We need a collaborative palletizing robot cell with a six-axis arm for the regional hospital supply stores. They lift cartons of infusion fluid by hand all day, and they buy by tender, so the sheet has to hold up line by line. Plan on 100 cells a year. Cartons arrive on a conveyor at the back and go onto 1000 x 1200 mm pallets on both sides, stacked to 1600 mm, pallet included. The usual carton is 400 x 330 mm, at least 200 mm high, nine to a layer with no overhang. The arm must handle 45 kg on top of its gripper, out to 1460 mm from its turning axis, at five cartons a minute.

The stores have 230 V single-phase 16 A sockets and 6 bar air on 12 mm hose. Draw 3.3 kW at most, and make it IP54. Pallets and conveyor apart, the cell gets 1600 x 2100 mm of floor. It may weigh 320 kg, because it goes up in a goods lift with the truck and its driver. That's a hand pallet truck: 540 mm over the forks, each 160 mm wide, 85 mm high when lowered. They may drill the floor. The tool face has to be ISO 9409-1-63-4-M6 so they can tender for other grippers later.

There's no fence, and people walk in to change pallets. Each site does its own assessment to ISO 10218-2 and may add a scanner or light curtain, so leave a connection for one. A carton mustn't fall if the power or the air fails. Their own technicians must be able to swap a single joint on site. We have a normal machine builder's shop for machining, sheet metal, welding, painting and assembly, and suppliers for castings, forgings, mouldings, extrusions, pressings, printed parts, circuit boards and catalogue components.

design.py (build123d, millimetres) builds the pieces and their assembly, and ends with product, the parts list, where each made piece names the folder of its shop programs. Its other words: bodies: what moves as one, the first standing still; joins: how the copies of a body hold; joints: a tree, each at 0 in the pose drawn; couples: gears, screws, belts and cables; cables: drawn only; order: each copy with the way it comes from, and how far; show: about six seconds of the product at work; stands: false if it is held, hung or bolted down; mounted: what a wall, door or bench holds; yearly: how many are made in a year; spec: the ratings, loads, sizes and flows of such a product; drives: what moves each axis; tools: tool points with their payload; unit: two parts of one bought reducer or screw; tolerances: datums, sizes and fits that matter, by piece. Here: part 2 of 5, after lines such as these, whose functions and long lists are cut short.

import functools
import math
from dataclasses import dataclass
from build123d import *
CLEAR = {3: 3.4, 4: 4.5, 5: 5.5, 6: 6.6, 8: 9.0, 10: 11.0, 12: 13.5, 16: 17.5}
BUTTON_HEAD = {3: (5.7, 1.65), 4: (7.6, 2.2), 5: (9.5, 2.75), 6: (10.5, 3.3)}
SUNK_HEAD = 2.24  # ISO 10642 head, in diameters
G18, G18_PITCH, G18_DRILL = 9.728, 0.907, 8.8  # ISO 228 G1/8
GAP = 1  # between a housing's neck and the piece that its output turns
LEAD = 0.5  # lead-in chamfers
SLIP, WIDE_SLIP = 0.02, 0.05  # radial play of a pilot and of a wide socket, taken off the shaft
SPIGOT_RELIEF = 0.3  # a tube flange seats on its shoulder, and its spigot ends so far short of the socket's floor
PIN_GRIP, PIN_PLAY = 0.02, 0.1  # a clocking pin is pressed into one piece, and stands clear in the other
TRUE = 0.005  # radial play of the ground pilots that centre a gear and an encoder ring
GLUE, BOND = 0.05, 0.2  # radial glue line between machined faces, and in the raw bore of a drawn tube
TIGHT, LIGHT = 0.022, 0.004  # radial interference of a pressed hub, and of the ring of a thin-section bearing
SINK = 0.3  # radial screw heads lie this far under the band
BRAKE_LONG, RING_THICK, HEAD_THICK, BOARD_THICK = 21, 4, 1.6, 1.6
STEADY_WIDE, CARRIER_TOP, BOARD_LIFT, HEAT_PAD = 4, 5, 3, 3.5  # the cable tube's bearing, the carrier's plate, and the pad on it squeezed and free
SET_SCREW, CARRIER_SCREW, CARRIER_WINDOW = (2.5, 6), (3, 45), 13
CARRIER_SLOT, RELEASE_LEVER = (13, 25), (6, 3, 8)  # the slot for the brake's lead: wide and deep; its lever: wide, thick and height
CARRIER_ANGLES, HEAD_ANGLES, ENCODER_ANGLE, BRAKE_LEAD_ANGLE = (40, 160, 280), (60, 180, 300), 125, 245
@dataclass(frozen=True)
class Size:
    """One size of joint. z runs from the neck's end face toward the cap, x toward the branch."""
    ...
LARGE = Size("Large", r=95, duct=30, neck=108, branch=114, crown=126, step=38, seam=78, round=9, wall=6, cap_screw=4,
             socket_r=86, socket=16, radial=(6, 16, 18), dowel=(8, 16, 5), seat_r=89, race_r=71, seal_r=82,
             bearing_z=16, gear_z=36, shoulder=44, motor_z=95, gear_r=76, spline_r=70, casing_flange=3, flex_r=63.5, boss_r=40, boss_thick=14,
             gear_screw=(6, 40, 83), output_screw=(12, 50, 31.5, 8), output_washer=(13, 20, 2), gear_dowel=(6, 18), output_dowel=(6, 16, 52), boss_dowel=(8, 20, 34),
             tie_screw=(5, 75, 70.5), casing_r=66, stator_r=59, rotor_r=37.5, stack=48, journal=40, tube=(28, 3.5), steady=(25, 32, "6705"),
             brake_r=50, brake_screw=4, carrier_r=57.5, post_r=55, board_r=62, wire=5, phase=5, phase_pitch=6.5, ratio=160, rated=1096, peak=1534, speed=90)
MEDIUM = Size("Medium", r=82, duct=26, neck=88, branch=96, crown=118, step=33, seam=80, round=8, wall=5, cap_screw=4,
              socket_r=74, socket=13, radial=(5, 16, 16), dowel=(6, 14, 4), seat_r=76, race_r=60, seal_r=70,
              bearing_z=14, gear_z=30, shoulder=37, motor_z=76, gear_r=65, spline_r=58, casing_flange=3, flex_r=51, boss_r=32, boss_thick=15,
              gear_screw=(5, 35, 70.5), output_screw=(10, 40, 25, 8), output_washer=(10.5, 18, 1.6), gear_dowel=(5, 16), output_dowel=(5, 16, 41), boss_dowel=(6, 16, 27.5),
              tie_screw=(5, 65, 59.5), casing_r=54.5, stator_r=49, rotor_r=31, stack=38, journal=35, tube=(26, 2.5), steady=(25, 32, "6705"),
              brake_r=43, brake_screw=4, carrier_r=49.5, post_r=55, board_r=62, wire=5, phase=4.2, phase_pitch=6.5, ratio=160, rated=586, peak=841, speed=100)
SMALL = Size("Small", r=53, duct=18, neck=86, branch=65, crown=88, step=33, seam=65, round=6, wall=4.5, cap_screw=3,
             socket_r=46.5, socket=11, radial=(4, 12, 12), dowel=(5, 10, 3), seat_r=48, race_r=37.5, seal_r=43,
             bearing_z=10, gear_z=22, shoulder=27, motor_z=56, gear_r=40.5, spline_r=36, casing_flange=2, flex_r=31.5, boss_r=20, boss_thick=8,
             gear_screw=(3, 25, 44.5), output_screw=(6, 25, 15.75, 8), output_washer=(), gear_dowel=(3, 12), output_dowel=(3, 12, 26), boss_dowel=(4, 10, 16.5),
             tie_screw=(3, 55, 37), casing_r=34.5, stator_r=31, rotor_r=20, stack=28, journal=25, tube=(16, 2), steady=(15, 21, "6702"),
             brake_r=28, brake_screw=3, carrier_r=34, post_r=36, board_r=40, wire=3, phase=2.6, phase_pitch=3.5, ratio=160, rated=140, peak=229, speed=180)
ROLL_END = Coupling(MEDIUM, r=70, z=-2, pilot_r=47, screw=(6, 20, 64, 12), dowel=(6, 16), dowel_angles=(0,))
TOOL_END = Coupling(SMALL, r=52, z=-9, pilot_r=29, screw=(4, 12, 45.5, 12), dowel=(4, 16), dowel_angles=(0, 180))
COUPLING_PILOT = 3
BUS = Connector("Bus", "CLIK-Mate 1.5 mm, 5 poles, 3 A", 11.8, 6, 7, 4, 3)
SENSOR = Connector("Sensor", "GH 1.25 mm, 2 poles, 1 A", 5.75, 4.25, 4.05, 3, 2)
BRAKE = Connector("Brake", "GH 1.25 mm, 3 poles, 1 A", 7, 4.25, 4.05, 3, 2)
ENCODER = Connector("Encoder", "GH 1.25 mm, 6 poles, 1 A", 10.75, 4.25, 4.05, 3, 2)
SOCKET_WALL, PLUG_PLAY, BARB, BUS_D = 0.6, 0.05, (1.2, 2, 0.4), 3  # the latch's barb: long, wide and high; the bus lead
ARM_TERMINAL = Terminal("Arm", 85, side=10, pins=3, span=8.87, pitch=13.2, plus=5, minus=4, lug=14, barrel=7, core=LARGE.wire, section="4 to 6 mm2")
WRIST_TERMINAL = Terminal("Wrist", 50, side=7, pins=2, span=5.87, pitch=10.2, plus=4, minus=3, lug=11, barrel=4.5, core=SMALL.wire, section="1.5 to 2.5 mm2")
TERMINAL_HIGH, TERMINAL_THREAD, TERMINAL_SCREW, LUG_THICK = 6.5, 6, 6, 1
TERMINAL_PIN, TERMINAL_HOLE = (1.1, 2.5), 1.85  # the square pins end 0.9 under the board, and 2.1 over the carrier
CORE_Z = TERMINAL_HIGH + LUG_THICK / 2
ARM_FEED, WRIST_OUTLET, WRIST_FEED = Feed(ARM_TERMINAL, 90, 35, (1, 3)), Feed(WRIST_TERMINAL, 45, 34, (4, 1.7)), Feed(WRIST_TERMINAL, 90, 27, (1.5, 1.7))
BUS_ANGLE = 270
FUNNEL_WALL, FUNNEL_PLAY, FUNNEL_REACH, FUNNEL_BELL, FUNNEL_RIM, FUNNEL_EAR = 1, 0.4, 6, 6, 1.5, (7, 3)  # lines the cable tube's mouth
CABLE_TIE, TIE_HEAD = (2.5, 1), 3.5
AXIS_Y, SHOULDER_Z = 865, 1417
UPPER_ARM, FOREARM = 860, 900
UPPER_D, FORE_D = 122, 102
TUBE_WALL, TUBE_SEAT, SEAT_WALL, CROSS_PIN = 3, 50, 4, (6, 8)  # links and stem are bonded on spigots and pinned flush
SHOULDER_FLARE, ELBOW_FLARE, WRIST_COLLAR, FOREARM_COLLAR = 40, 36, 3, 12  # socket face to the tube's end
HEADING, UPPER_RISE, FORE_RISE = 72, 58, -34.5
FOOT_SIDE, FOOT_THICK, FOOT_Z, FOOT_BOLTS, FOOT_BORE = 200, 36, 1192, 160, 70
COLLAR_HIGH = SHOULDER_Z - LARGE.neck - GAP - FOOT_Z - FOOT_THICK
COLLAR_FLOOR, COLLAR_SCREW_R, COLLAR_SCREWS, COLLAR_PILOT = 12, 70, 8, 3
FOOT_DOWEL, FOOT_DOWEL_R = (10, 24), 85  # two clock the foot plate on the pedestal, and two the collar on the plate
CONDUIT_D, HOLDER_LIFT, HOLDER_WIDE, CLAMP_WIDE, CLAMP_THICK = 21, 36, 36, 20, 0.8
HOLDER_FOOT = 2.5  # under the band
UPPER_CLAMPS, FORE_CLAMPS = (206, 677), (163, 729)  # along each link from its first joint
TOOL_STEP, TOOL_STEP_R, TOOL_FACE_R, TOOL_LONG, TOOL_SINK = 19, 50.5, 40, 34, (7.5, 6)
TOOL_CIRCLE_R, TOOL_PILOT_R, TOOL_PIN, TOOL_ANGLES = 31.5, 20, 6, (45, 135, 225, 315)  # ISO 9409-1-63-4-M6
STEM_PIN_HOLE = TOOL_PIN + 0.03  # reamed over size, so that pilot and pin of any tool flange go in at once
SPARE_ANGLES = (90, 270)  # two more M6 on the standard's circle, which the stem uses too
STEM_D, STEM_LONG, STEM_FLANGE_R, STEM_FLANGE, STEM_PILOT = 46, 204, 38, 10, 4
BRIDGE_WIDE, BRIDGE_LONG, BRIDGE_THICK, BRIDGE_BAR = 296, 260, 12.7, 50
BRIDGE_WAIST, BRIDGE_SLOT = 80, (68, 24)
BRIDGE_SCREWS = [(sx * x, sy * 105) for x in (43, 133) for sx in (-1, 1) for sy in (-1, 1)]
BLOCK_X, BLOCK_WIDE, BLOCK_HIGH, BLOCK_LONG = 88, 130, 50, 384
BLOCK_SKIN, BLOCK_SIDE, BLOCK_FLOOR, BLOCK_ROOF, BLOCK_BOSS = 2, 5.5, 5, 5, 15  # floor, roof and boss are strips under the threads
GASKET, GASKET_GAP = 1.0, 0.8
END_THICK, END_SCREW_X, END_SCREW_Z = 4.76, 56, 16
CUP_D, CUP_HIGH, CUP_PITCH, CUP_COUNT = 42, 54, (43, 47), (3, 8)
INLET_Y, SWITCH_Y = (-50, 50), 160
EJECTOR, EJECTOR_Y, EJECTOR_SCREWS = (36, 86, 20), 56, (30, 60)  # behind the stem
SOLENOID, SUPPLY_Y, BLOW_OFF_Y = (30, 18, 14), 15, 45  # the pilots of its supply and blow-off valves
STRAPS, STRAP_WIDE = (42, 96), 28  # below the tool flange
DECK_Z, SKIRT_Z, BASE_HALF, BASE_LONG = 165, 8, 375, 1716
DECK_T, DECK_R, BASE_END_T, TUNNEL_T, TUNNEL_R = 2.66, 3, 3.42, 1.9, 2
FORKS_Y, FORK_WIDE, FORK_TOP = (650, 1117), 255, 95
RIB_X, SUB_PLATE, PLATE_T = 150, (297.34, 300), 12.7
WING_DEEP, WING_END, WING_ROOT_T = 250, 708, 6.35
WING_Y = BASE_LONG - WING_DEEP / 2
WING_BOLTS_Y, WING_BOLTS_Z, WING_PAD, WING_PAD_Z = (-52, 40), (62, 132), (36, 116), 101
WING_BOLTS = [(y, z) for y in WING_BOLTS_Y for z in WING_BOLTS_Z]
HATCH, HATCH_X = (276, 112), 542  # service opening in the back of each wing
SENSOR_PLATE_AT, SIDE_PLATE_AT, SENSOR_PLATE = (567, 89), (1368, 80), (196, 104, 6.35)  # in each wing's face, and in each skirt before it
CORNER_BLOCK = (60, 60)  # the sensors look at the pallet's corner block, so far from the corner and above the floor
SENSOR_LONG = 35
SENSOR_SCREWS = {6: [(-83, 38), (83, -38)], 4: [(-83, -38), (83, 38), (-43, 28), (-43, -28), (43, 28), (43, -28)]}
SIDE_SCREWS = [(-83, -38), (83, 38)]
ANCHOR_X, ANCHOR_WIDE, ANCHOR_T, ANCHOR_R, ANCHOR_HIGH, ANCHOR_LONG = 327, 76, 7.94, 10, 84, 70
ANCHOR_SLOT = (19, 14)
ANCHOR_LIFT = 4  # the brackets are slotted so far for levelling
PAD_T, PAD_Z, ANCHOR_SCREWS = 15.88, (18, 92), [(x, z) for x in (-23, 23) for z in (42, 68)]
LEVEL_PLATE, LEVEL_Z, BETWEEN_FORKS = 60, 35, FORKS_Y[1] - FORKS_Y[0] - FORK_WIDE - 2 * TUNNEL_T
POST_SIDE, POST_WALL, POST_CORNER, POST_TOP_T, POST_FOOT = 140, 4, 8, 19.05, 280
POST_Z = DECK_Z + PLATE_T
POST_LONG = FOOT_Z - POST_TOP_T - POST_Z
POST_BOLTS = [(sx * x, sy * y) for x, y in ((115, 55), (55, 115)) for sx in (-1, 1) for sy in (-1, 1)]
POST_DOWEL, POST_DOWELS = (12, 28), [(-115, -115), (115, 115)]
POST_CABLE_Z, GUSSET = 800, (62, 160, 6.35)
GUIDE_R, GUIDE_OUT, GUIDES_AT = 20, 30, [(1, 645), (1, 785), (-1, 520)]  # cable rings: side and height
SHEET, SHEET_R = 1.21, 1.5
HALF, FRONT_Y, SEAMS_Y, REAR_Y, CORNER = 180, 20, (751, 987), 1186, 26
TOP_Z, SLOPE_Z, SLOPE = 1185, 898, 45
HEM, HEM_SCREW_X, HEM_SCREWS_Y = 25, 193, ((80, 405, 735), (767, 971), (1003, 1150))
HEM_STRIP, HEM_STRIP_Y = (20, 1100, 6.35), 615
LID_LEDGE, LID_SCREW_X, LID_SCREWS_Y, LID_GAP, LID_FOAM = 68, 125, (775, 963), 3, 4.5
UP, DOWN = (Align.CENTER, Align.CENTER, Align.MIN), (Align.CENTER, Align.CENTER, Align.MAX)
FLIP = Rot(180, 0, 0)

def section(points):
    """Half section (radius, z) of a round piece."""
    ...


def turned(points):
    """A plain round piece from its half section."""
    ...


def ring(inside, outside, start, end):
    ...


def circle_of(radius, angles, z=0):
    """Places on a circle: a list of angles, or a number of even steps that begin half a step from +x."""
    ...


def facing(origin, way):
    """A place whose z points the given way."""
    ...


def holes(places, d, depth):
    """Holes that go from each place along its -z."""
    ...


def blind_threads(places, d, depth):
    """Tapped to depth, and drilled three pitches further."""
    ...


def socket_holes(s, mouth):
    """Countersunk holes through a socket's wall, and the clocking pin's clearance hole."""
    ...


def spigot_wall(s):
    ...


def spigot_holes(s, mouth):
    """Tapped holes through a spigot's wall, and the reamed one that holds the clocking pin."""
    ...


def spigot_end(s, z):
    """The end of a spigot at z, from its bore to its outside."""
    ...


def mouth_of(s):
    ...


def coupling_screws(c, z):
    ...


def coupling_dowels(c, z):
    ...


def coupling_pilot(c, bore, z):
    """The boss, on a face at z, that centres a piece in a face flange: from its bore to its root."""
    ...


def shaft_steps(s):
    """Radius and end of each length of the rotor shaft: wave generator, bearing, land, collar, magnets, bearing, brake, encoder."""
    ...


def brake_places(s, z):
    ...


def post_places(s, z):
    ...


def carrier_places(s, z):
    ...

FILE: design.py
def make_brake(s):
    """Coil, springs and pressure plates, and the lever that opens it for as long as it is pressed."""
    wide, thick, high = RELEASE_LEVER
    bore, slot, z = s.journal / 2 + 2.2, s.brake_r - 2 * s.brake_screw - 0.5, s.brake_z
    with BuildPart() as brake:
        revolve(section([(bore, z), (s.brake_r, z), (s.brake_r, z + BRAKE_LONG), (bore, z + BRAKE_LONG), (bore, z + 7.1), (slot, z + 7.1), (slot, z + 2.9), (bore, z + 2.9)]), Axis.Z)
        holes(brake_places(s, z + BRAKE_LONG), CLEAR[s.brake_screw], BRAKE_LONG)
        with Locations(Rot(0, 0, BRAKE_LEAD_ANGLE) * Pos(s.gear_r - 1, 0, z + high)):
            Box(s.gear_r - s.brake_r, wide, thick, align=(Align.MAX, Align.CENTER, Align.MIN))
    return brake.part


def make_brake_disc(s):
    """The friction disc floats on its hub's spline and lifts off with the brake. The two are drawn as one"""
    bore, hub, disc, z = s.journal / 2 - 1, s.journal / 2 + 1.8, s.brake_r - 2 * s.brake_screw - 1, s.brake_z
    return turned([(bore, z), (hub, z), (hub, z + 3), (disc, z + 3), (disc, z + 7), (hub, z + 7), (hub, z + 16), (bore, z + 16)])


def encoder_rings(s):
    """Radius of the seat, radius of the ring, and height: on the rotor shaft and on the cable tube."""
    return {"motor": (shaft_steps(s)[-1][0], s.journal / 2 + 7, s.ring_z), "output": (s.steady[0] / 2 + LIGHT, s.journal / 2 + 2, s.outer_ring_z)}


def set_screw_place(radius, z):
    """Looks into the duct, where the housing is lowest."""
    return facing((-radius, 0, z + RING_THICK / 2), (-1, 0, 0))


def make_encoder_ring(s, kind):
    seat, outside, z = encoder_rings(s)[kind]
    with BuildPart() as track:
        revolve(section(ring(seat + TRUE, outside, z, z + RING_THICK)), Axis.Z)
        holes([set_screw_place(outside, z)], SET_SCREW[0], outside - seat + 1)
    return track.part


def head_places(s, z):
    return circle_of(s.journal / 2 + 12, HEAD_ANGLES, z)


def head_r(s):
    return s.journal / 2 + 15.5


def make_encoder_head(s):
    """Reads both rings and touches neither; its lead leaves from the block at its rim."""
    with BuildPart() as head:
        revolve(section(ring(s.steady[1] / 2 + 1, head_r(s), s.head_z, s.plate_z)), Axis.Z)
        with Locations((s.journal / 2 + 5.5, 0, s.head_z)):
            Box(5, 10, s.head_z - s.outer_ring_z - 0.1, align=DOWN)
        with Locations(Rot(0, 0, ENCODER_ANGLE) * Pos(head_r(s) - 3, 0, s.head_z)):
            Box(5, 8, 4, align=DOWN)
        holes(head_places(s, s.plate_z), CLEAR[3], HEAD_THICK)
    return head.part


def steady_race(s, play):
    r, z = (s.steady[0] + s.steady[1]) / 4 + play - 0.4, s.plate_z
    return [(r, z), (r, z + 1), (r + 0.9, z + STEADY_WIDE / 2), (r, z + STEADY_WIDE - 1), (r, z + STEADY_WIDE)]


def make_steady_bearing(s, outer):
    """One ring of the cable tube's bearing; the balls are a ridge on the inner one."""
    r = s.steady[outer] / 2
    return turned([*steady_race(s, 0.1 * outer), (r, s.plate_z + STEADY_WIDE), (r, s.plate_z)])


def carrier_section(s):
    """A cup over the brake, centred on the end shield. It holds the steady bearing and the read head, and leads the board's heat into the casing."""
    rim, seat, bore = s.post_r + 3.5, s.steady[1] / 2 - LIGHT, s.carrier_bore
    return [(bore + 0.3, s.carrier_z), (s.carrier_r, s.carrier_z), (s.carrier_r, s.plate_z), (rim, s.plate_z), (rim, s.carrier_end - LEAD), (rim - LEAD, s.carrier_end),
            (seat - 1, s.carrier_end), (seat - 1, s.plate_z + STEADY_WIDE), (seat, s.plate_z + STEADY_WIDE), (seat, s.plate_z + 0.3), (seat + 0.3, s.plate_z),
            (bore, s.plate_z), (bore, s.carrier_z + 0.3)]


def carrier_window(s):
    """It passes the plug of the read head's lead."""
    return Rot(0, 0, ENCODER_ANGLE) * Pos(s.carrier_r, 0, s.ring_z + 2) * Rot(0, 90, 0)


CARRIER_SINK, POST_THREAD = SUNK_HEAD * CARRIER_SCREW[0] + 2 * SINK, 6.5


def make_drive_carrier(s):
    hole = CLEAR[CARRIER_SCREW[0]]
    with BuildPart() as carrier:
        revolve(section(carrier_section(s)), Axis.Z)
        holes(carrier_places(s, s.carrier_end), hole, s.carrier_end - s.carrier_z)
        with Locations(*carrier_places(s, s.carrier_end)):
            Cone(hole / 2, CARRIER_SINK / 2, (CARRIER_SINK - hole) / 2, align=DOWN, mode=Mode.SUBTRACT)
        holes(head_places(s, s.carrier_end) + funnel_places(s, s.carrier_end), 3, CARRIER_TOP)
        blind_threads(post_places(s, s.carrier_end), 3, POST_THREAD)
        holes([carrier_window(s)], CARRIER_WINDOW, s.carrier_r - s.carrier_bore + 2)
        # open to the rim, so that the cup goes on past the brake's lead and lever
        with Locations(Rot(0, 0, BRAKE_LEAD_ANGLE) * Pos(s.carrier_r, 0, s.carrier_z)):
            Box(s.carrier_r, *CARRIER_SLOT, align=UP, mode=Mode.SUBTRACT)
    return carrier.part


def heat_pad_size(s):
    """Length and width of the pad under the bridge, and its middle."""
    return (13, 30, -21.5) if s is SMALL else (22, 40, -33)


def make_heat_pad(s):
    """It is drawn at its free thickness, half of its squeeze in the carrier and half in the board"""
    long, wide, x = heat_pad_size(s)
    with BuildPart() as pad:
        with Locations((x, 0, BOARD_LIFT / 2)):
            Box(long, wide, HEAT_PAD)
    return pad.part


def board_bore(s):
    return 10 if s is SMALL else 15


def make_drive_board(s):
    with BuildPart() as board:
        with BuildSketch():
            Circle(s.board_r)
            Circle(board_bore(s), mode=Mode.SUBTRACT)
        extrude(amount=BOARD_THICK)
        holes(post_places(s, BOARD_THICK) + funnel_places(s, BOARD_THICK), 3.2, BOARD_THICK)
        for t, poles in terminals_of(s).values():
            holes([at * pin * Pos(0, 0, BOARD_THICK) for _, at, _ in poles for pin in terminal_pins(t)], TERMINAL_HOLE, BOARD_THICK)
    return board.part


def outward(angle, radius, aside=0):
    return Rot(0, 0, angle) * Pos(radius, aside)


def inward(angle, radius, aside=0):
    return outward(angle, radius, aside) * Rot(0, 0, 180)


def ports_of(s):
    """Connector and mouth of each signal socket on a drive board: they face the bore, the branch or the duct."""
    branch, sensor = ((27, -9.2), (30, -19.8)) if s is SMALL else ((56, -15.3), (53, -24.5))
    return {"bore bus": (BUS, inward(BUS_ANGLE, funnel_r(s) + 2 + BUS.nose + BUS.grip)), "branch bus": (BUS, outward(0, *branch)), "sensor": (SENSOR, outward(180, *sensor)),
            "encoder": (ENCODER, outward(ENCODER_ANGLE, s.board_r - 2)), "brake": (BRAKE, outward(BRAKE_LEAD_ANGLE, s.board_r - 2))}


def feeds_of(s):
    """An arm board has a fused outlet for the wrist as well."""
    return {"bore power": WRIST_FEED} if s is SMALL else {"bore power": ARM_FEED, "wrist feed": WRIST_OUTLET}


def toe_in(feed):
    """The cores run toward each other from their terminals, by so much a millimetre."""
    return (feed.terminal.pitch / 2 - feed.down[1]) / (feed.radius - feed.down[0])


def terminals_of(s):
    """The kind of terminal at each power port of a drive board and, for each pole, its thread, its place and the turn of its lug."""
    t, (branch_x, branch_y), (motor_r, motor_y) = (WRIST_TERMINAL, (23.5, 8.1), (32.3, -0.8)) if s is SMALL else (ARM_TERMINAL, (41, 5), (52.3, 0))
    poles = lambda kind: ((kind.plus, 1), (kind.minus, -1))
    ports = {"branch power": (t, [(d, outward(0, branch_x, branch_y + side * t.pitch / 2), 0) for d, side in poles(t)]),
             "motor": (t, [(t.minus, outward(180, motor_r, motor_y + k * t.pitch), 0) for k in (-1, 0, 1)])}
    for port, feed in feeds_of(s).items():
        kind, turn = feed.terminal, math.degrees(math.atan(toe_in(feed)))
        ports[port] = (kind, [(d, inward(feed.angle, feed.radius, side * kind.pitch / 2), side * turn) for d, side in poles(kind)])
    return ports


def terminal_pins(t):
    return [Pos(t.span * (i / (t.pins - 1) - 0.5), t.span * (j / (t.pins - 1) - 0.5)) for i in range(t.pins) for j in range(t.pins)]


def make_terminal(t, thread):
    side, long = TERMINAL_PIN
    with BuildPart() as block:
        Box(t.side, t.side, TERMINAL_HIGH, align=UP)
        with Locations(*terminal_pins(t)):
            Box(side, side, long, align=DOWN)
        holes([Pos(0, 0, TERMINAL_HIGH)], thread, TERMINAL_THREAD)
    return block.part


def make_ring_lug(t, thread):
    """Crimped on its core; its tongue lies on z = 0."""
    barrel = t.lug - t.side / 2 - 1
    with BuildPart() as lug:
        with BuildSketch():
            Circle(BUTTON_HEAD[t.plus][0] / 2)
            Rectangle(t.lug - barrel + 1, t.core, align=(Align.MIN, Align.CENTER))
            Circle(thread / 2 + 0.15, mode=Mode.SUBTRACT)
        extrude(amount=LUG_THICK)
        with Locations(facing((t.lug, 0, LUG_THICK / 2), (1, 0, 0))):
            Cylinder(t.barrel / 2, barrel, align=DOWN)
    return lug.part


def plug_nose(c, play=0):
    """The section that goes into a socket; one cut corner keys it."""
    wall = SOCKET_WALL + play
    y, high, key = c.wide / 2 - wall, c.high - wall, 0.2 * c.high
    with BuildSketch(Plane.YZ) as nose:
        Polygon((-y, wall), (y, wall), (y, high - key), (y - key, high), (-y, high), align=None)
    return nose.sketch


def make_socket(c):
    """The plug's barb clicks into the window in its roof."""
    long, wide, _ = BARB
    with BuildPart() as socket:
        Box(c.long, c.wide, c.high, align=(Align.MAX, Align.CENTER, Align.MIN))
        extrude(plug_nose(c), c.nose, dir=(-1, 0, 0), mode=Mode.SUBTRACT)
        with Locations((-c.nose / 2, 0, c.high)):
            Box(long + 2 * PLUG_PLAY, wide + 2 * PLUG_PLAY, 2 * SOCKET_WALL, align=DOWN, mode=Mode.SUBTRACT)
    return socket.part


def make_plug(c):
    (long, wide, high), roof = BARB, c.high - SOCKET_WALL
    with BuildPart() as plug:
        with Locations((0, 0, c.high / 2)):
            Box(c.grip, c.wide - 2 * SOCKET_WALL, c.high - 0.2, align=(Align.MIN, Align.CENTER, Align.CENTER))
        extrude(plug_nose(c, PLUG_PLAY), c.nose - 0.2, dir=(-1, 0, 0))
        with BuildSketch(Plane.XZ):
            with Locations((-c.nose / 2, roof - PLUG_PLAY)):
                Polygon((-long / 2, 0), (long / 2, 0), (long / 2, high + PLUG_PLAY), align=None)
        extrude(amount=wide / 2, both=True)
    return plug.part


def funnel_bore(s):
    return s.bore_r - FUNNEL_PLAY - FUNNEL_WALL


def funnel_r(s):
    return funnel_bore(s) + FUNNEL_BELL + 2


def funnel_screws(s):
    """Radius and angles."""
    return (14.5, (45, 315)) if s is SMALL else (20.5, (135, 315))


def funnel_places(s, z):
    return circle_of(*funnel_screws(s), z)


def tie_r(s):
    return funnel_r(s) + 1.5


def tongue_wide(s, feed):
    """Across both of a feed's cores, where the tie holds them."""
    return 2 * round(feed.down[1] + toe_in(feed) * (tie_r(s) - feed.down[0]), 1) + feed.terminal.core


def make_lead_funnel(s):
    """It stands still with the board and hangs into the turning cable tube: the leads bend over its bell, and never touch the tube's edge. The board's face is z = 0."""
    bore, pilot, rim, mouth = funnel_bore(s), board_bore(s) - 0.3, funnel_r(s), -BOARD_THICK - BOARD_LIFT
    outside, root, (ear, ear_high), (radius, angles) = bore + FUNNEL_WALL, bore + FUNNEL_BELL + 0.2, FUNNEL_EAR, funnel_screws(s)
    outwards = (Align.MIN, Align.CENTER, Align.MIN)
    with BuildPart() as funnel:
        with BuildSketch(Plane.XZ) as half:
            Polygon((bore, mouth - FUNNEL_REACH), (outside, mouth - FUNNEL_REACH), (outside, mouth + 0.6), (pilot, -BOARD_THICK), (pilot, 0), (rim, 0),
                    (rim, FUNNEL_RIM), (bore, FUNNEL_RIM), align=None)
            fillet(half.vertices().group_by(Axis.Y)[-1].sort_by(Axis.X)[0], FUNNEL_BELL)
        revolve(axis=Axis.Z)
        with Locations(*[outward(a, root) for a in angles]):
            Box(radius - root, ear, ear_high, align=outwards)
        with Locations(*funnel_places(s, 0)):
            Cylinder(ear / 2, ear_high, align=UP)
        holes(funnel_places(s, ear_high), CLEAR[3], ear_high)
        # each pair of cores is tied to a tongue
        for feed in feeds_of(s).values():
            wide, top = tongue_wide(s, feed), CORE_Z - feed.terminal.core / 2
            with Locations(outward(feed.angle, root)):
                Box(rim - root, wide, top, align=outwards)
                with Locations((0, 0, FUNNEL_RIM)):
                    Box(tie_r(s) + CABLE_TIE[0] / 2 + 0.3 - root, wide, top - FUNNEL_RIM, align=outwards)
        # the bus lead is pressed in between two jaws
        with Locations(outward(BUS_ANGLE, root)):
            Box(tie_r(s) - root, 2 * BUS_D, BUS.high - 1, align=outwards)
            with Locations((0, 0, BUS.high / 2)):
                Box(BUS.long, 0.7 * BUS_D, BUS_D, align=outwards, mode=Mode.SUBTRACT)
                Cylinder(BUS_D / 2 - PLUG_PLAY, BUS.long, rotation=(0, 90, 0), align=UP, mode=Mode.SUBTRACT)
    return funnel.part


def tie_way(s, feed, grow=0):
    r = feed.terminal.core / 2
    with BuildSketch(Plane.YZ) as way:
        with Locations((0, FUNNEL_RIM)):
            Rectangle(tongue_wide(s, feed), CORE_Z + r - FUNNEL_RIM, align=(Align.CENTER, Align.MIN))
        fillet(way.vertices().group_by(Axis.Y)[-1], r)
        if grow:
            offset(amount=grow)
    return way.sketch


def make_cable_tie(s):
    """Drawn tight round two cores and their tongue; x runs along the cores."""
    (wide, thick), feed = CABLE_TIE, feeds_of(s)["bore power"]
    with BuildPart() as tie:
        extrude(tie_way(s, feed, thick), wide / 2, both=True)
        with Locations((0, (tongue_wide(s, feed) + TIE_HEAD) / 2, CORE_Z)):
            Box(TIE_HEAD, TIE_HEAD - thick, TIE_HEAD)
        extrude(tie_way(s, feed), wide / 2, both=True, mode=Mode.SUBTRACT)
    return tie.part


# ---------------------------------------------------------------- foot and links
def foot_bolts(z):
    return [Pos(x * FOOT_BOLTS / 2, y * FOOT_BOLTS / 2, z) for x in (-1, 1) for y in (-1, 1)]


def foot_dowels(z):
    return circle_of(FOOT_DOWEL_R, (0, 180), z)


def collar_dowels(z):
    return circle_of(COLLAR_SCREW_R, (90, 270), z)


FOOT_PILOT_R = 50


def make_foot_plate():
    with BuildPart() as plate:
        with BuildSketch():
            RectangleRounded(FOOT_SIDE, FOOT_SIDE, 8)
        extrude(amount=FOOT_THICK)
        chamfer(plate.edges().group_by(Axis.Z)[-1], LEAD)
        revolve(section([(0, 0), (FOOT_PILOT_R, 0), (FOOT_PILOT_R, FOOT_THICK - LEAD), (FOOT_PILOT_R + LEAD, FOOT_THICK), (0, FOOT_THICK)]), Axis.Z, mode=Mode.SUBTRACT)
        holes(foot_bolts(FOOT_THICK), CLEAR[12], FOOT_THICK)
        holes(circle_of(COLLAR_SCREW_R, COLLAR_SCREWS, FOOT_THICK), 10, FOOT_THICK)
        holes(foot_dowels(FOOT_THICK) + collar_dowels(FOOT_THICK), FOOT_DOWEL[0], FOOT_THICK)
        blind_threads([FOOT_CLIP_SCREW], 5, 10)
    return plate.part


FOOT_CLIP_SCREW = facing((FOOT_SIDE / 2, -60, FOOT_THICK - 12), (1, 0, 0))


def collar_section():
    s, floor, pilot = LARGE, -COLLAR_HIGH, FOOT_PILOT_R - WIDE_SLIP
    return [(FOOT_BORE / 2, floor - COLLAR_PILOT), (pilot - LEAD, floor - COLLAR_PILOT), (pilot, floor - COLLAR_PILOT + LEAD), (pilot, floor), (s.neck_r, floor),
            (s.neck_r, -s.socket), (s.band_r, -s.socket), (s.band_r, 0), (s.socket_r + LEAD, 0), (s.socket_r, -LEAD), (s.socket_r, -s.socket),
            (s.socket_r - 2.5, -s.socket), (s.socket_r - 2.5, floor + COLLAR_FLOOR + 3), (s.socket_r - 5.5, floor + COLLAR_FLOOR), (FOOT_BORE / 2, floor + COLLAR_FLOOR)]


def make_foot_collar():
    with BuildPart() as collar:
        revolve(section(collar_section()), Axis.Z)
        holes(circle_of(COLLAR_SCREW_R, COLLAR_SCREWS, COLLAR_FLOOR - COLLAR_HIGH), CLEAR[10], COLLAR_FLOOR)
        holes(collar_dowels(COLLAR_FLOOR - COLLAR_HIGH), FOOT_DOWEL[0], COLLAR_FLOOR)
        socket_holes(LARGE, Pos())
    return collar.part


def tube_seat(d, z):
    """The spigot on which a tube is bonded, from its shoulder at z to its bore."""
    seat = d / 2 - TUBE_WALL - BOND
    return [(seat, z), (seat, z + TUBE_SEAT - 1), (seat - 1, z + TUBE_SEAT), (seat - SEAT_WALL, z + TUBE_SEAT)]


def cross_pins(d, z, way=1):
    """Two pins in the middle of a seat whose shoulder is at z. They clock the flange while the glue sets, and hold it if the glue should fail."""
    return [facing((side * d / 2, 0, z + way * TUBE_SEAT / 2), (side, 0, 0)) for side in (-1, 1)]


PIN_WAY = TUBE_WALL + BOND + SEAT_WALL + 1


def tube_flange_section(s, flare):
    inside, tube = s.socket_r - spigot_wall(s), UPPER_D / 2
    seat = tube_seat(UPPER_D, flare)
    return [*spigot_end(s, SPIGOT_RELIEF - s.socket), (s.socket_r - WIDE_SLIP, 0), (s.neck_r - LEAD, 0), (s.neck_r, LEAD), (s.neck_r, 4), (s.neck_r - 2, 6), (s.neck_r - 5, 6),
            (s.neck_r - 5, 12), (s.neck_r - 7, 14), (tube + 9, 16), (tube + 4, 20), (tube + 1.5, 26), (tube + 1, flare), *seat, (seat[-1][0], 12), (seat[-1][0] + 6, 6), (inside - 4, 4), (inside, 0)]


def make_tube_flange(s, flare):
    with BuildPart() as flange:
        revolve(section(tube_flange_section(s, flare)), Axis.Z)
        holes(cross_pins(UPPER_D, flare), CROSS_PIN[0], PIN_WAY)
        spigot_holes(s, Pos())
    return flange.part


def forearm_flange_section():
    c, seat = ROLL_END, [(r, -z) for r, z in tube_seat(FORE_D, FOREARM_COLLAR)]
    return [*seat[::-1], (c.r - LEAD, -FOREARM_COLLAR), (c.r, LEAD - FOREARM_COLLAR), (c.r, c.z), *coupling_pilot(c, seat[-1][0], c.z)[::-1]]


def make_forearm_flange():
    """Its screws stand outside the tube, so the forearm comes off whole."""
    c = ROLL_END
    with BuildPart() as flange:
        revolve(section(forearm_flange_section()), Axis.Z)
        holes(coupling_screws(c, c.z), CLEAR[c.screw[0]], FOREARM_COLLAR + c.z)
        holes(coupling_dowels(c, c.z), c.dowel[0] + PIN_PLAY, FOREARM_COLLAR + c.z)
        holes(cross_pins(FORE_D, -FOREARM_COLLAR, -1), CROSS_PIN[0], PIN_WAY)
    return flange.part


def wrist_flange_section():
    s, seat = SMALL, tube_seat(FORE_D, WRIST_COLLAR)
    return [*spigot_end(s, SPIGOT_RELIEF - s.socket), (s.socket_r - WIDE_SLIP, 0), (FORE_D / 2, 0), (FORE_D / 2, WRIST_COLLAR), *seat, (seat[-1][0], 9),
            (s.socket_r - spigot_wall(s), 4)]


def make_wrist_flange():
    with BuildPart() as flange:
        revolve(section(wrist_flange_section()), Axis.Z)
        holes(cross_pins(FORE_D, WRIST_COLLAR), CROSS_PIN[0], PIN_WAY)
        spigot_holes(SMALL, Pos())
    return flange.part

UPPER_TUBE = UPPER_ARM - LARGE.branch - SHOULDER_FLARE - MEDIUM.branch - ELBOW_FLARE
FORE_TUBE = FOREARM - MEDIUM.neck - FOREARM_COLLAR - SMALL.branch - WRIST_COLLAR


def tube_pins(d, length):
    return cross_pins(d, 0) + cross_pins(d, length, -1)


def make_link_tube(d, length):
    with BuildPart() as tube:
        revolve(section(ring(d / 2 - TUBE_WALL, d / 2, 0, length)), Axis.Z)
        holes(tube_pins(d, length), CROSS_PIN[0], TUBE_WALL + 1)
    return tube.part


def make_conduit_holder(d):
    """Saddle block; x points away from the tube. The band runs through a slot over its foot, and its eye closes in the conduit's corrugation."""
    r = d / 2
    with BuildPart() as holder:
        with BuildSketch():
            with Locations((r + HOLDER_LIFT / 2 + 6, 0)):
                RectangleRounded(HOLDER_LIFT + 22, HOLDER_WIDE, 4)
            with Locations((r + HOLDER_LIFT + 14, 0)):
                RectangleRounded(8, 50, 2)
            Circle(r, mode=Mode.SUBTRACT)
            with Locations((r + HOLDER_LIFT, 0)):
                Circle(CONDUIT_D / 2, mode=Mode.SUBTRACT)
        extrude(amount=CLAMP_WIDE / 2 + 4, both=True)
        with Locations((r + HOLDER_FOOT, 0, 0)):
            Box(CLAMP_THICK + 0.4, HOLDER_WIDE, CLAMP_WIDE + 0.4, align=(Align.MIN, Align.CENTER, Align.CENTER), mode=Mode.SUBTRACT)
    return holder.part


def band_way(d, grow=0):
    """Round the tube, and straight from it to the edges of the holder's foot."""
    r, x, y = d / 2, d / 2 + HOLDER_FOOT, HOLDER_WIDE / 2
    leave = math.atan2(y, x) + math.acos(r / math.hypot(x, y))
    u, v = r * math.cos(leave), r * math.sin(leave)
    with BuildSketch() as way:
        with BuildLine():
            Polyline((u, -v), (x, -y), (x, y), (u, v))
            ThreePointArc((u, v), (-r, 0), (u, -v))
        make_face()
        if grow:
            offset(amount=grow)
    return way.sketch


def make_band_clamp(d):
    """Stainless band with its tightening bolt beside the holder."""
    with BuildPart() as clamp:
        extrude(band_way(d, CLAMP_THICK), CLAMP_WIDE / 2, both=True)
        with Locations(Rot(0, 0, -46) * Pos(d / 2 + 4, 0, 0)):
            Box(10, 22, CLAMP_WIDE - 4)
            with Locations((2, 0, 0)):
                Cylinder(4, 38, rotation=(90, 0, 0))
        extrude(band_way(d), CLAMP_WIDE / 2, both=True, mode=Mode.SUBTRACT)
    return clamp.part


# ---------------------------------------------------------------- gripper
TOOL_BACK = TOOL_END.z + GAP


def tool_flange_section():
    r = TOOL_STEP_R
    return [*coupling_pilot(TOOL_END, TOOL_PILOT_R + 1, TOOL_BACK)[::-1], (TOOL_PILOT_R, TOOL_BACK + COUPLING_PILOT - 1), (TOOL_PILOT_R, LEAD - TOOL_LONG),
            (TOOL_PILOT_R + LEAD, -TOOL_LONG), (TOOL_FACE_R - 1, -TOOL_LONG), (TOOL_FACE_R, 1 - TOOL_LONG), (TOOL_FACE_R, -TOOL_STEP), (r - LEAD, -TOOL_STEP),
            (r, LEAD - TOOL_STEP), (r, TOOL_BACK)]


LAST_BORE, STEM_BORE = 2 * SMALL.bore_r, 2 * tube_seat(STEM_D, 0)[-1][0]


def make_bore_plug(bore):
    """Shuts the last cable tube and the stem."""
    r = 1.03 * bore / 2
    return turned([(0, -2), (r + 2, -2), (r + 2, 0), (r, 0), (r, 6), (r - 1, 7), (0, 7)])


def tool_screws(z):
    return circle_of(TOOL_CIRCLE_R, TOOL_ANGLES + SPARE_ANGLES, z)


def make_tool_flange():
    with BuildPart() as flange:
        revolve(section(tool_flange_section()), Axis.Z)
        holes(coupling_screws(TOOL_END, TOOL_BACK), CLEAR[TOOL_END.screw[0]], TOOL_STEP + TOOL_BACK)
        holes([p * FLIP for p in coupling_screws(TOOL_END, -TOOL_STEP)], *TOOL_SINK)
        holes(coupling_dowels(TOOL_END, TOOL_BACK), TOOL_END.dowel[0], TOOL_STEP + TOOL_BACK)
        blind_threads([p * FLIP for p in tool_screws(-TOOL_LONG)], 6, 12)
        holes([Pos(TOOL_CIRCLE_R, 0, -TOOL_LONG) * FLIP], TOOL_PIN, TOOL_LONG + TOOL_BACK + COUPLING_PILOT)
    return flange.part


def stem_flange_section():
    """The spigot's root is eased, since gripper and carton swing on it."""
    pilot, ((seat, z), *spigot) = TOOL_PILOT_R - SLIP, tube_seat(STEM_D, STEM_FLANGE)
    return [(STEM_BORE / 2, -STEM_PILOT), (pilot - LEAD, -STEM_PILOT), (pilot, LEAD - STEM_PILOT), (pilot, 0), (STEM_FLANGE_R, 0), (STEM_FLANGE_R, z - LEAD),
            (STEM_FLANGE_R - LEAD, z), (seat + BOND, z), (seat, z + 1), *spigot]


def make_stem_flange():
    with BuildPart() as flange:
        revolve(section(stem_flange_section()), Axis.Z)
        holes(tool_screws(STEM_FLANGE), CLEAR[6], STEM_FLANGE)
        holes([Pos(TOOL_CIRCLE_R, 0, STEM_FLANGE)], STEM_PIN_HOLE, STEM_FLANGE)
        holes(cross_pins(STEM_D, STEM_FLANGE), CROSS_PIN[0], PIN_WAY)
    return flange.part


STEM_TUBE = STEM_LONG - 2 * STEM_FLANGE


def make_stem_strap():
    """Hook-and-loop strap with its tie, which holds the air line to the stem."""
    r, half = STEM_D / 2, STRAP_WIDE / 2
    return turned([(r, -half), (r + 2, -half), (r + 2, -2), (r + 3.2, -2), (r + 3.2, 2), (r + 2, 2), (r + 2, half), (r, half)])


def make_bridge_plate():
    with BuildPart() as plate:
        with BuildSketch() as outline:
            Rectangle(BRIDGE_WAIST, BRIDGE_LONG)
            with GridLocations(0, BRIDGE_LONG - BRIDGE_BAR, 1, 2):
                Rectangle(BRIDGE_WIDE, BRIDGE_BAR)
            fillet(outline.vertices(), 8)
            Circle(TOOL_PILOT_R + 0.2, mode=Mode.SUBTRACT)
            with GridLocations(2 * BLOCK_X, BRIDGE_LONG - BRIDGE_BAR, 2, 2):
                SlotOverall(*BRIDGE_SLOT, mode=Mode.SUBTRACT)
        extrude(amount=BRIDGE_THICK)
        holes([Pos(x, y, BRIDGE_THICK) for x, y in BRIDGE_SCREWS], CLEAR[6], BRIDGE_THICK)
        holes(tool_screws(BRIDGE_THICK), 6, BRIDGE_THICK)
        holes([Pos(TOOL_CIRCLE_R, 0, BRIDGE_THICK)], TOOL_PIN, BRIDGE_THICK)
        holes([Pos(0, EJECTOR_Y + y, BRIDGE_THICK) for y in EJECTOR_SCREWS], 4, BRIDGE_THICK)
    return plate.part


def block_section():
    """The extrusion's outline and its chamber, as (x, z) about its middle: two grooves in each side, and a strip or boss wherever a thread goes."""
    x, z = BLOCK_WIDE / 2, BLOCK_HIGH / 2
    side = [(x - 1, -z), (x, 1 - z), *[p for g in (-8, 4) for p in ((x, g), (x - 1.5, g), (x - 1.5, g + 4), (x, g + 4))], (x, z - 1), (x - 1, z)]
    row, boss, wall, screw = CUP_PITCH[0], END_SCREW_X - 5, x - BLOCK_SIDE, BLOCK_SCREWS[-1].position.X
    room = [(7, BLOCK_FLOOR - z), (8.5, BLOCK_SKIN - z), (row - 8.5, BLOCK_SKIN - z), (row - 7, BLOCK_FLOOR - z), (boss, BLOCK_FLOOR - z), (boss, 3 - END_SCREW_Z),
            (boss + 2, 5 - END_SCREW_Z), (wall, 5 - END_SCREW_Z), (wall, z - BLOCK_BOSS), (screw - 3, z - BLOCK_BOSS), (screw - 5, z - BLOCK_BOSS + 2),
            (screw - 5, z - BLOCK_SKIN), (8.5, z - BLOCK_SKIN), (7, z - BLOCK_ROOF)]
    return [[*half, *[(-a, b) for a, b in half[::-1]]] for half in (side, room)]


def cup_places():
    (nx, ny), (px, py) = CUP_COUNT, CUP_PITCH
    return [Pos((i - (nx - 1) / 2) * px, (j - (ny - 1) / 2) * py, -BLOCK_HIGH / 2) for i in range(nx) for j in range(ny)]


def end_screws():
    return [(x * END_SCREW_X, z * END_SCREW_Z) for x in (-1, 1) for z in (-1, 1)]


BLOCK_SCREWS = [Pos(x - BLOCK_X, y, BLOCK_HIGH / 2) for x, y in BRIDGE_SCREWS if x > 0]
BLOCK_PORTS = [Pos(0, y, BLOCK_HIGH / 2) for y in (*INLET_Y, SWITCH_Y)]
BLOCK_END_SCREWS = [facing((x, y * BLOCK_LONG / 2, z), (0, y, 0)) for y in (-1, 1) for x, z in end_screws()]


def make_vacuum_block():
    outline, room = block_section()
    with BuildPart() as block:
        with BuildSketch(Plane.XZ):
            Polygon(*outline, align=None)
            Polygon(*room, align=None, mode=Mode.SUBTRACT)
        extrude(amount=BLOCK_LONG / 2, both=True)
        holes([p * FLIP for p in cup_places()], G18, BLOCK_FLOOR)
        holes(BLOCK_PORTS, G18, BLOCK_ROOF)
        blind_threads(BLOCK_SCREWS, 6, 9)
        blind_threads(BLOCK_END_SCREWS, 5, 13)
    return block.part


def make_block_end():
    with BuildPart() as plate:
        with BuildSketch():
            RectangleRounded(BLOCK_WIDE, BLOCK_HIGH, 2)
        extrude(amount=END_THICK)
        holes([Pos(x, z, END_THICK) for x, z in end_screws()], CLEAR[5], END_THICK)
    return plate.part


def make_block_gasket():
    with BuildPart() as gasket:
        with BuildSketch():
            RectangleRounded(BLOCK_WIDE - 3, BLOCK_HIGH, 2)
            RectangleRounded(2 * END_SCREW_X - 14, BLOCK_HIGH - 2 * BLOCK_SKIN - 1, 10, mode=Mode.SUBTRACT)
            with Locations(*end_screws()):
                Circle(CLEAR[5] / 2, mode=Mode.SUBTRACT)
        extrude(amount=GASKET)
    return gasket.part


def make_suction_cup():
    """Bellows of two and a half folds on a G1/8 nipple with a flow limiter."""
    r, waist = CUP_D / 2, CUP_D / 4 + 2
    outside = [(G18 / 2, 6), (G18 / 2, 0), (waist, 0), (waist, -16), (r, -22), (r, -24), (waist, -30.5), (r, -37), (r, -39), (waist, -45.5), (r, 1 - CUP_HIGH), (r, -CUP_HIGH)]
    inside = [(r - 1.5, -CUP_HIGH), (waist - 2.5, -45.5), (r - 2.5, -38), (waist - 2.5, -30.5), (r - 2.5, -23), (waist - 3, -16), (1.5, -14), (1.5, 6)]
    return turned(outside + inside)


def make_air_fitting():
    """Push-in bulkhead fitting, G1/8 to 8 mm tube."""
    with BuildPart() as fitting:
        with BuildSketch():
            RegularPolygon(7, 6, major_radius=False)
        extrude(amount=10)
        revolve(section([(0, -6), (G18 / 2, -6), (G18 / 2, 0), (6.5, 10), (6.5, 20), (0, 20)]), Axis.Z)
        holes([Pos(0, 0, 20)], 5, 26)
    return fitting.part


def vacuum_port(side, row):
    return facing((side * EJECTOR[0] / 2, 12 * row - 6, EJECTOR[2] / 2), (side, 0, 0))


def make_ejector():
    """The live air line comes in on top, at the origin, and feeds the supply and the blow-off valve, whose pilots stand behind it.
    Two vacuum ports are in each side behind a non-return valve, and the silencer is at the back."""
    wide, long, high = EJECTOR
    with BuildPart() as ejector:
        with Locations((0, long / 2 - 12, 0)):
            Box(wide, long, high, align=UP)
        with Locations(facing((0, long - 12, high / 2), (0, 1, 0))):
            Cylinder(high / 2 - 1, 40, align=UP)
        with Locations((0, SUPPLY_Y, high), (0, BLOW_OFF_Y, high)):
            Box(*SOLENOID, align=UP)
        holes([Pos(0, 0, high), *(vacuum_port(side, row) for side in (-1, 1) for row in (0, 1))], 5, 8)
        holes([Pos(0, y, high) for y in EJECTOR_SCREWS], CLEAR[4], high)
    return ejector.part


def make_vacuum_switch():
    return turned([(0, -6), (G18 / 2, -6), (G18 / 2, 0), (8, 0), (8, 14), (4, 16), (0, 16)])


# ---------------------------------------------------------------- where the joints stand
def direction(heading, rise):
    a, b = math.radians(heading), math.radians(rise)
    return Vector(math.cos(a) * math.cos(b), math.sin(a) * math.cos(b), math.sin(b))


def frame(origin, x, z):
    return Plane(origin, x_dir=x, z_dir=z).location


PLUMB, ACROSS = Vector(0, 0, 1), direction(HEADING + 90, 0)
ALONG_UPPER, ALONG_FORE = direction(HEADING, UPPER_RISE), direction(HEADING, FORE_RISE)
TURRET = Vector(0, AXIS_Y, SHOULDER_Z)
SHOULDER = TURRET + ACROSS * (LARGE.branch + GAP + LARGE.neck)
ELBOW = SHOULDER + ALONG_UPPER * UPPER_ARM
ROLL = ELBOW - ACROSS * (MEDIUM.branch + GAP + MEDIUM.neck)
WRIST = ROLL + ALONG_FORE * FOREARM
HAND = WRIST + ACROSS * (SMALL.branch + GAP + SMALL.neck)

FOOT_AT = Pos(0, AXIS_Y, FOOT_Z)
COLLAR_AT = FOOT_AT * Pos(0, 0, FOOT_THICK + COLLAR_HIGH)
TOOL_AT = Pos(HAND - PLUMB * (SMALL.neck + GAP))
STEM_AT = TOOL_AT * Pos(0, 0, -TOOL_LONG)
BRIDGE_AT = STEM_AT * Pos(0, 0, -STEM_LONG - BRIDGE_THICK)
BLOCKS_AT = [BRIDGE_AT * Pos(x * BLOCK_X, 0, -BLOCK_HIGH / 2) for x in (-1, 1)]
EJECTOR_AT = BRIDGE_AT * Pos(0, EJECTOR_Y, BRIDGE_THICK)
TOOL_POINT = (BRIDGE_AT * Pos(0, 0, -BLOCK_HIGH - CUP_HIGH)).position


@dataclass
class Joint:
    name: str
    size: Size
    number: int  # first or second of its size
    at: Location  # the housing
    out: Location  # the output flange
    housing_body: str
    output_body: str
    angle: float
    limit: float


def housing_at(s, centre, branch, cap):
    return frame(centre - cap * s.neck, branch, cap)


AT = [housing_at(LARGE, TURRET, ACROSS, PLUMB), housing_at(LARGE, SHOULDER, ALONG_UPPER, ACROSS),
      housing_at(MEDIUM, ELBOW, -ALONG_UPPER, ACROSS), housing_at(MEDIUM, ROLL, ACROSS, -ALONG_FORE),
      housing_at(SMALL, WRIST, -ALONG_FORE, -ACROSS), housing_at(SMALL, HAND, -ACROSS, PLUMB)]
MOUTHS = [at * mouth_of(s) for at, s in zip(AT, (LARGE, LARGE, MEDIUM, MEDIUM, SMALL, SMALL))]
PAST = Pos(0, 0, GAP)
JOINTS = [
    Joint("base", LARGE, 1, AT[0], COLLAR_AT * PAST, "turret", "frame", HEADING - 90, 180),
    Joint("shoulder", LARGE, 2, AT[1], MOUTHS[0] * PAST, "upper arm", "turret", 90 - UPPER_RISE, 180),
    Joint("elbow", MEDIUM, 1, AT[2], MOUTHS[3] * PAST, "upper arm", "elbow link", UPPER_RISE - FORE_RISE, 160),
    Joint("roll", MEDIUM, 2, AT[3], AT[3], "elbow link", "forearm", 0, 180),
    Joint("pitch", SMALL, 1, AT[4], MOUTHS[5] * PAST, "forearm", "wrist", 90 + FORE_RISE, 180),
    Joint("tool", SMALL, 2, AT[5], TOOL_AT * PAST, "wrist", "hand", 90 - HEADING, 360),
]
UPPER_HOLDERS = [frame(SHOULDER + ALONG_UPPER * a, ALONG_UPPER.cross(ACROSS), ALONG_UPPER) for a in UPPER_CLAMPS]
FORE_HOLDERS = [frame(ROLL + ALONG_FORE * a, ALONG_FORE.cross(ACROSS), ALONG_FORE) for a in FORE_CLAMPS]


# ---------------------------------------------------------------- sheet metal
def bent(plane, points, t, r):
    """Section of a bent sheet: points run along one face, the metal lies to their left, r is the inside radius."""
    line = [Vector(p) for p in points]
    ways = [(b - a).normalized() for a, b in zip(line, line[1:])]
    lefts = [Vector(-w.Y, w.X) for w in ways]
    mitres = [lefts[0], *[(a + b) / (1 + a.dot(b)) for a, b in zip(lefts, lefts[1:])], lefts[-1]]
    other = [p + m * t for p, m in zip(line, mitres)]
    with BuildSketch(plane) as strip:
        Polygon(*line, *other[::-1], align=None)
        for k in range(1, len(line) - 1):
            turns_left = ways[k - 1].cross(ways[k]).Z > 0
            for corner, radius in ((line[k], r + t * turns_left), (other[k], r + t * (not turns_left))):
                fillet(strip.vertices().sort_by_distance(corner)[0], radius)
    return strip.sketch


def across_y(y):
    """Plane of x and z at y."""
    return Plane.XZ.offset(-y)


def across_x(x):
    """Plane of y and z at x."""
    return Plane.YZ.offset(x)


def flat_plate(size, thick, bores, corner=2):
    """A rectangular plate about its middle; bores maps each diameter to its places."""
    with BuildPart() as plate:
        with BuildSketch():
            RectangleRounded(*size, corner)
            for d, spots in bores.items():
                with Locations(*spots):
                    Circle(d / 2, mode=Mode.SUBTRACT)
        extrude(amount=thick)
    return plate.part


# ---------------------------------------------------------------- base: built in place, floor at z = 0
def hem_screws(section=None):
    rows = HEM_SCREWS_Y if section is None else [HEM_SCREWS_Y[section]]
    return [(side * HEM_SCREW_X, y) for side in (-1, 1) for row in rows for y in row]


def fork_outline(grow=0):
    with BuildSketch(across_x(0)) as forks:
        with Locations(*[(y, 0) for y in FORKS_Y]):
            RectangleRounded(FORK_WIDE + 2 * grow, 2 * (FORK_TOP + grow), TUNNEL_R + grow)
    return forks.sketch


DECK_CABLE_AT, WING_CABLE_Y, WING_CABLE_Z = (0, 1110), -15, 120


SENSOR_D = 18
WING_EYE = (BASE_HALF + CORNER_BLOCK[0] - SENSOR_PLATE_AT[0], CORNER_BLOCK[1] - SENSOR_PLATE_AT[1])
SIDE_EYE = (BASE_LONG - WING_DEEP - CORNER_BLOCK[0] - SIDE_PLATE_AT[0], CORNER_BLOCK[1] - SIDE_PLATE_AT[1])


def on_skirt(side, y, z):
    """A spot on a skirt's outside, from the middle of its side plate."""
    return facing((side * BASE_HALF, SIDE_PLATE_AT[0] + y, SIDE_PLATE_AT[1] + z), (side, 0, 0))


def on_wing(side, x, z):
    """A spot on a wing's face, from the middle of its sensor plate's screws."""
    return facing((side * (SENSOR_PLATE_AT[0] + x), BASE_LONG - WING_DEEP, SENSOR_PLATE_AT[1] + z), (0, -1, 0))


def make_deck():
    with BuildPart() as deck:
        extrude(bent(across_y(BASE_END_T), [(BASE_HALF, SKIRT_Z), (BASE_HALF, DECK_Z), (-BASE_HALF, DECK_Z), (-BASE_HALF, SKIRT_Z)], DECK_T, DECK_R),
                BASE_LONG - 2 * BASE_END_T, dir=(0, 1, 0))
        extrude(fork_outline(), BASE_HALF, both=True, mode=Mode.SUBTRACT)
        holes([Pos(x, y, DECK_Z) for x, y in hem_screws()], CLEAR[5] + 0.5, DECK_T)
        for side in (-1, 1):
            holes([on_skirt(side, *p) for p in SIDE_SCREWS], CLEAR[6], DECK_T)
            holes([on_skirt(side, *SIDE_EYE)], SENSOR_D + 1, DECK_T)
        holes([Pos(x, AXIS_Y + y, DECK_Z) for x, y in POST_BOLTS + POST_DOWELS], CLEAR[12], DECK_T)
        holes([Pos(*DECK_CABLE_AT, DECK_Z)], GROMMETS["Deck grommet"][0], DECK_T)
        holes([facing((BASE_HALF, WING_Y + y, z), (1, 0, 0)) for y, z in WING_BOLTS], CLEAR[10], 2 * BASE_HALF)
        holes([facing((BASE_HALF, WING_Y + WING_CABLE_Y, WING_CABLE_Z), (1, 0, 0))], GROMMETS["Wing grommet"][0], 2 * BASE_HALF)
    return deck.part


def end_outline(half, inset=0):
    """Outline of a channel's end, with the radii of its bends."""
    with BuildSketch() as outline:
        Polygon((inset - half, SKIRT_Z), (half - inset, SKIRT_Z), (half - inset, DECK_Z - inset), (inset - half, DECK_Z - inset), align=None)
        fillet(outline.vertices().group_by(Axis.Y)[-1], DECK_R + DECK_T - min(inset, DECK_T))
    return outline.sketch


def make_base_end():
    with BuildPart() as plate:
        extrude(end_outline(BASE_HALF), BASE_END_T)
    return plate.part


def make_fork_tunnel():
    half = FORK_WIDE / 2
    with BuildPart() as tunnel:
        extrude(bent(across_x(0), [(-half, SKIRT_Z), (-half, FORK_TOP), (half, FORK_TOP), (half, SKIRT_Z)], TUNNEL_T, TUNNEL_R), BASE_HALF - DECK_T, both=True)
    return tunnel.part


def make_base_rib():
    """Runs under the deck from end to end."""
    with BuildPart() as rib:
        with BuildSketch(across_x(0)):
            with Locations((BASE_END_T, FORK_TOP - 50)):
                Rectangle(BASE_LONG - 2 * BASE_END_T, DECK_Z - DECK_T - FORK_TOP + 50, align=Align.MIN)
            with Locations((WING_Y + WING_CABLE_Y, WING_CABLE_Z)):
                Circle(GROMMETS["Rib grommet"][0] / 2, mode=Mode.SUBTRACT)
        extrude(amount=DECK_T)
        extrude(fork_outline(TUNNEL_T), DECK_T, mode=Mode.SUBTRACT)
    return rib.part


def make_sub_plate():
    """Takes the pedestal's bolts under the deck."""
    return flat_plate(SUB_PLATE, PLATE_T, {12: POST_BOLTS + POST_DOWELS, 190: [(0, 0)]}, 6)


HEM_THREADS = [(0, y - HEM_STRIP_Y) for row in HEM_SCREWS_Y for y in row]


def make_hem_strip():
    """Takes the cabinet's screws under the deck."""
    return flat_plate(HEM_STRIP[:2], HEM_STRIP[2], {5: HEM_THREADS})


def make_level_plate(long):
    """Takes a foot, in a corner or between the fork tunnels."""
    return flat_plate((LEVEL_PLATE, long), PLATE_T, {12: [(0, 0)]})


def make_levelling_foot():
    """A flat spanner reaches its hexagon under the skirt."""
    with BuildPart() as foot:
        with BuildSketch():
            RegularPolygon(25, 6, major_radius=False)
        extrude(amount=6)
        revolve(section([(0, 6), (22, 6), (9, 14), (6, 14), (6, 62), (0, 62)]), Axis.Z)
    return foot.part


def make_wing_pad():
    """Backs the skirt where a wing is bolted on."""
    return flat_plate(WING_PAD, PLATE_T, {10: [(0, z - WING_PAD_Z) for z in WING_BOLTS_Z]})


def make_anchor_pad():
    middle = sum(PAD_Z) / 2
    return flat_plate((ANCHOR_WIDE, PAD_Z[1] - PAD_Z[0]), PAD_T, {10: [(x, z - middle) for x, z in ANCHOR_SCREWS]}, 8)


def make_anchor_bracket():
    """Its back is at y = 0 and its foot points to -y."""
    with BuildPart() as bracket:
        extrude(bent(across_x(0), [(-ANCHOR_LONG, 0), (0, 0), (0, ANCHOR_HIGH)], ANCHOR_T, ANCHOR_R), ANCHOR_WIDE / 2, both=True)
        fillet(bracket.edges().filter_by(Axis.Z).group_by(Axis.Y)[0] + bracket.edges().filter_by(Axis.Y).group_by(Axis.Z)[-1], 8)
        with BuildSketch(across_y(0)):
            with Locations(*[(x, z + ANCHOR_LIFT / 2) for x, z in ANCHOR_SCREWS]):
                SlotCenterToCenter(ANCHOR_LIFT, CLEAR[10], rotation=90)
        extrude(amount=ANCHOR_T, mode=Mode.SUBTRACT)
        with BuildSketch():
            with Locations((0, 24 - ANCHOR_LONG)):
                SlotOverall(*ANCHOR_SLOT, rotation=90)
        extrude(amount=ANCHOR_T, mode=Mode.SUBTRACT)
    return bracket.part


def make_right_wing():
    front, rear = WING_Y - WING_DEEP / 2, WING_Y + WING_DEEP / 2
    with BuildPart() as wing:
        extrude(bent(across_x(BASE_HALF), [(rear, SKIRT_Z), (rear, DECK_Z), (front, DECK_Z), (front, SKIRT_Z)], DECK_T, DECK_R), WING_END - DECK_T - BASE_HALF, dir=(1, 0, 0))
        for d, spots in {**{CLEAR[d]: spots for d, spots in SENSOR_SCREWS.items()}, SENSOR_D + 1: [WING_EYE]}.items():
            holes([on_wing(1, *p) for p in spots], d, DECK_T)
        with BuildSketch(across_y(rear)):
            with Locations((HATCH_X, SENSOR_PLATE_AT[1])):
                RectangleRounded(*HATCH, 6)
        extrude(amount=DECK_T, mode=Mode.SUBTRACT)
    return wing.part


def make_left_wing():
    with BuildPart() as wing:
        add(mirror(make_right_wing(), Plane.YZ, mode=Mode.PRIVATE))
    return wing.part


def make_wing_root():
    """Inside the wing's root."""
    with BuildPart() as plate:
        extrude(end_outline(WING_DEEP / 2, DECK_T), WING_ROOT_T)
        holes([Pos(y, z, WING_ROOT_T) for y, z in WING_BOLTS], CLEAR[10], WING_ROOT_T)
        holes([Pos(WING_CABLE_Y, WING_CABLE_Z, WING_ROOT_T)], GROMMETS["Wing grommet"][0], WING_ROOT_T)
    return plate.part


def make_wing_end():
    with BuildPart() as plate:
        extrude(end_outline(WING_DEEP / 2), DECK_T)
    return plate.part


def make_sensor_plate():
    """Behind the wing's face; it reaches on past its screws to the sensor."""
    wide, high, thick = SENSOR_PLATE
    start = WING_EYE[0] - SENSOR_D
    with BuildPart() as plate:
        with BuildSketch():
            with Locations((start, 0)):
                RectangleRounded(wide / 2 - start, high, 2, align=(Align.MIN, Align.CENTER))
        extrude(amount=thick)
        for d, spots in {**SENSOR_SCREWS, SENSOR_D: [WING_EYE]}.items():
            holes([Pos(x, y, thick) for x, y in spots], d, thick)
    return plate.part


def make_side_plate():
    """Behind the skirt."""
    return flat_plate(SENSOR_PLATE[:2], SENSOR_PLATE[2], {6: SIDE_SCREWS, SENSOR_D: [SIDE_EYE]})


SENSOR_SEAT = DECK_T + SENSOR_PLATE[2]


def make_pallet_sensor():
    r = SENSOR_D / 2
    return turned([(0, 0.5 - SENSOR_SEAT), (r, 0.5 - SENSOR_SEAT), (r, 0), (r + 3, 0), (r + 3, 4), (r, 4), (r, SENSOR_LONG), (0, SENSOR_LONG)])


# ---------------------------------------------------------------- pedestal
def make_pedestal_foot():
    return flat_plate((POST_FOOT, POST_FOOT), PLATE_T, {CLEAR[12]: POST_BOLTS, POST_DOWEL[0]: POST_DOWELS, 110: [(0, 0)]}, 20)


def make_pedestal_tube():
    with BuildPart() as tube:
        with BuildSketch():
            RectangleRounded(POST_SIDE, POST_SIDE, POST_CORNER)
            RectangleRounded(POST_SIDE - 2 * POST_WALL, POST_SIDE - 2 * POST_WALL, POST_CORNER - POST_WALL, mode=Mode.SUBTRACT)
        extrude(amount=POST_LONG)
        holes([facing((0, -POST_SIDE / 2, POST_CABLE_Z - POST_Z), (0, -1, 0))], GROMMETS["Pedestal grommet"][0], POST_WALL)
    return tube.part


def make_pedestal_top():
    flat = lambda places: [tuple(p.position)[:2] for p in places]
    return flat_plate((FOOT_SIDE, FOOT_SIDE), POST_TOP_T, {12: flat(foot_bolts(0)), FOOT_DOWEL[0]: flat(foot_dowels(0)), FOOT_BORE: [(0, 0)]}, 8)


def make_gusset():
    wide, high, thick = GUSSET
    with BuildPart() as gusset:
        with BuildSketch():
            Polygon((10, 0), (wide, 0), (wide, 12), (12, high), (0, high), (0, 10), align=None)
        extrude(amount=thick / 2, both=True)
    return gusset.part


def make_cable_guide():
    """Ring on an adhesive foot: x points away from the pedestal, and the leads run along z."""
    with BuildPart() as guide:
        with BuildSketch():
            Rectangle(3, 40, align=(Align.MIN, Align.CENTER))
            Rectangle(GUIDE_OUT, 10, align=(Align.MIN, Align.CENTER))
            with Locations((GUIDE_OUT, 0)):
                Circle(GUIDE_R + 3)
                Circle(GUIDE_R, mode=Mode.SUBTRACT)
        extrude(amount=10, both=True)
    return guide.part


def make_lid_seal():
    """Foam strip round the edge of the pedestal's top, which the lid's window squeezes."""
    with BuildPart() as seal:
        with BuildSketch():
            RectangleRounded(FOOT_SIDE + 2 * LID_FOAM, FOOT_SIDE + 2 * LID_FOAM, 8 + LID_FOAM)
            RectangleRounded(FOOT_SIDE, FOOT_SIDE, 8, mode=Mode.SUBTRACT)
        extrude(amount=-12)
    return seal.part


# ---------------------------------------------------------------- cabinet: built in place
FOLD = SHEET + SHEET_R  # reach of a square bend from its outside corner
UNDER_Z = TOP_Z - SHEET
SLOPE_AT = Pos(0, FRONT_Y, SLOPE_Z) * Rot(SLOPE, 0, 0)  # x across, y up the slope, z out of it
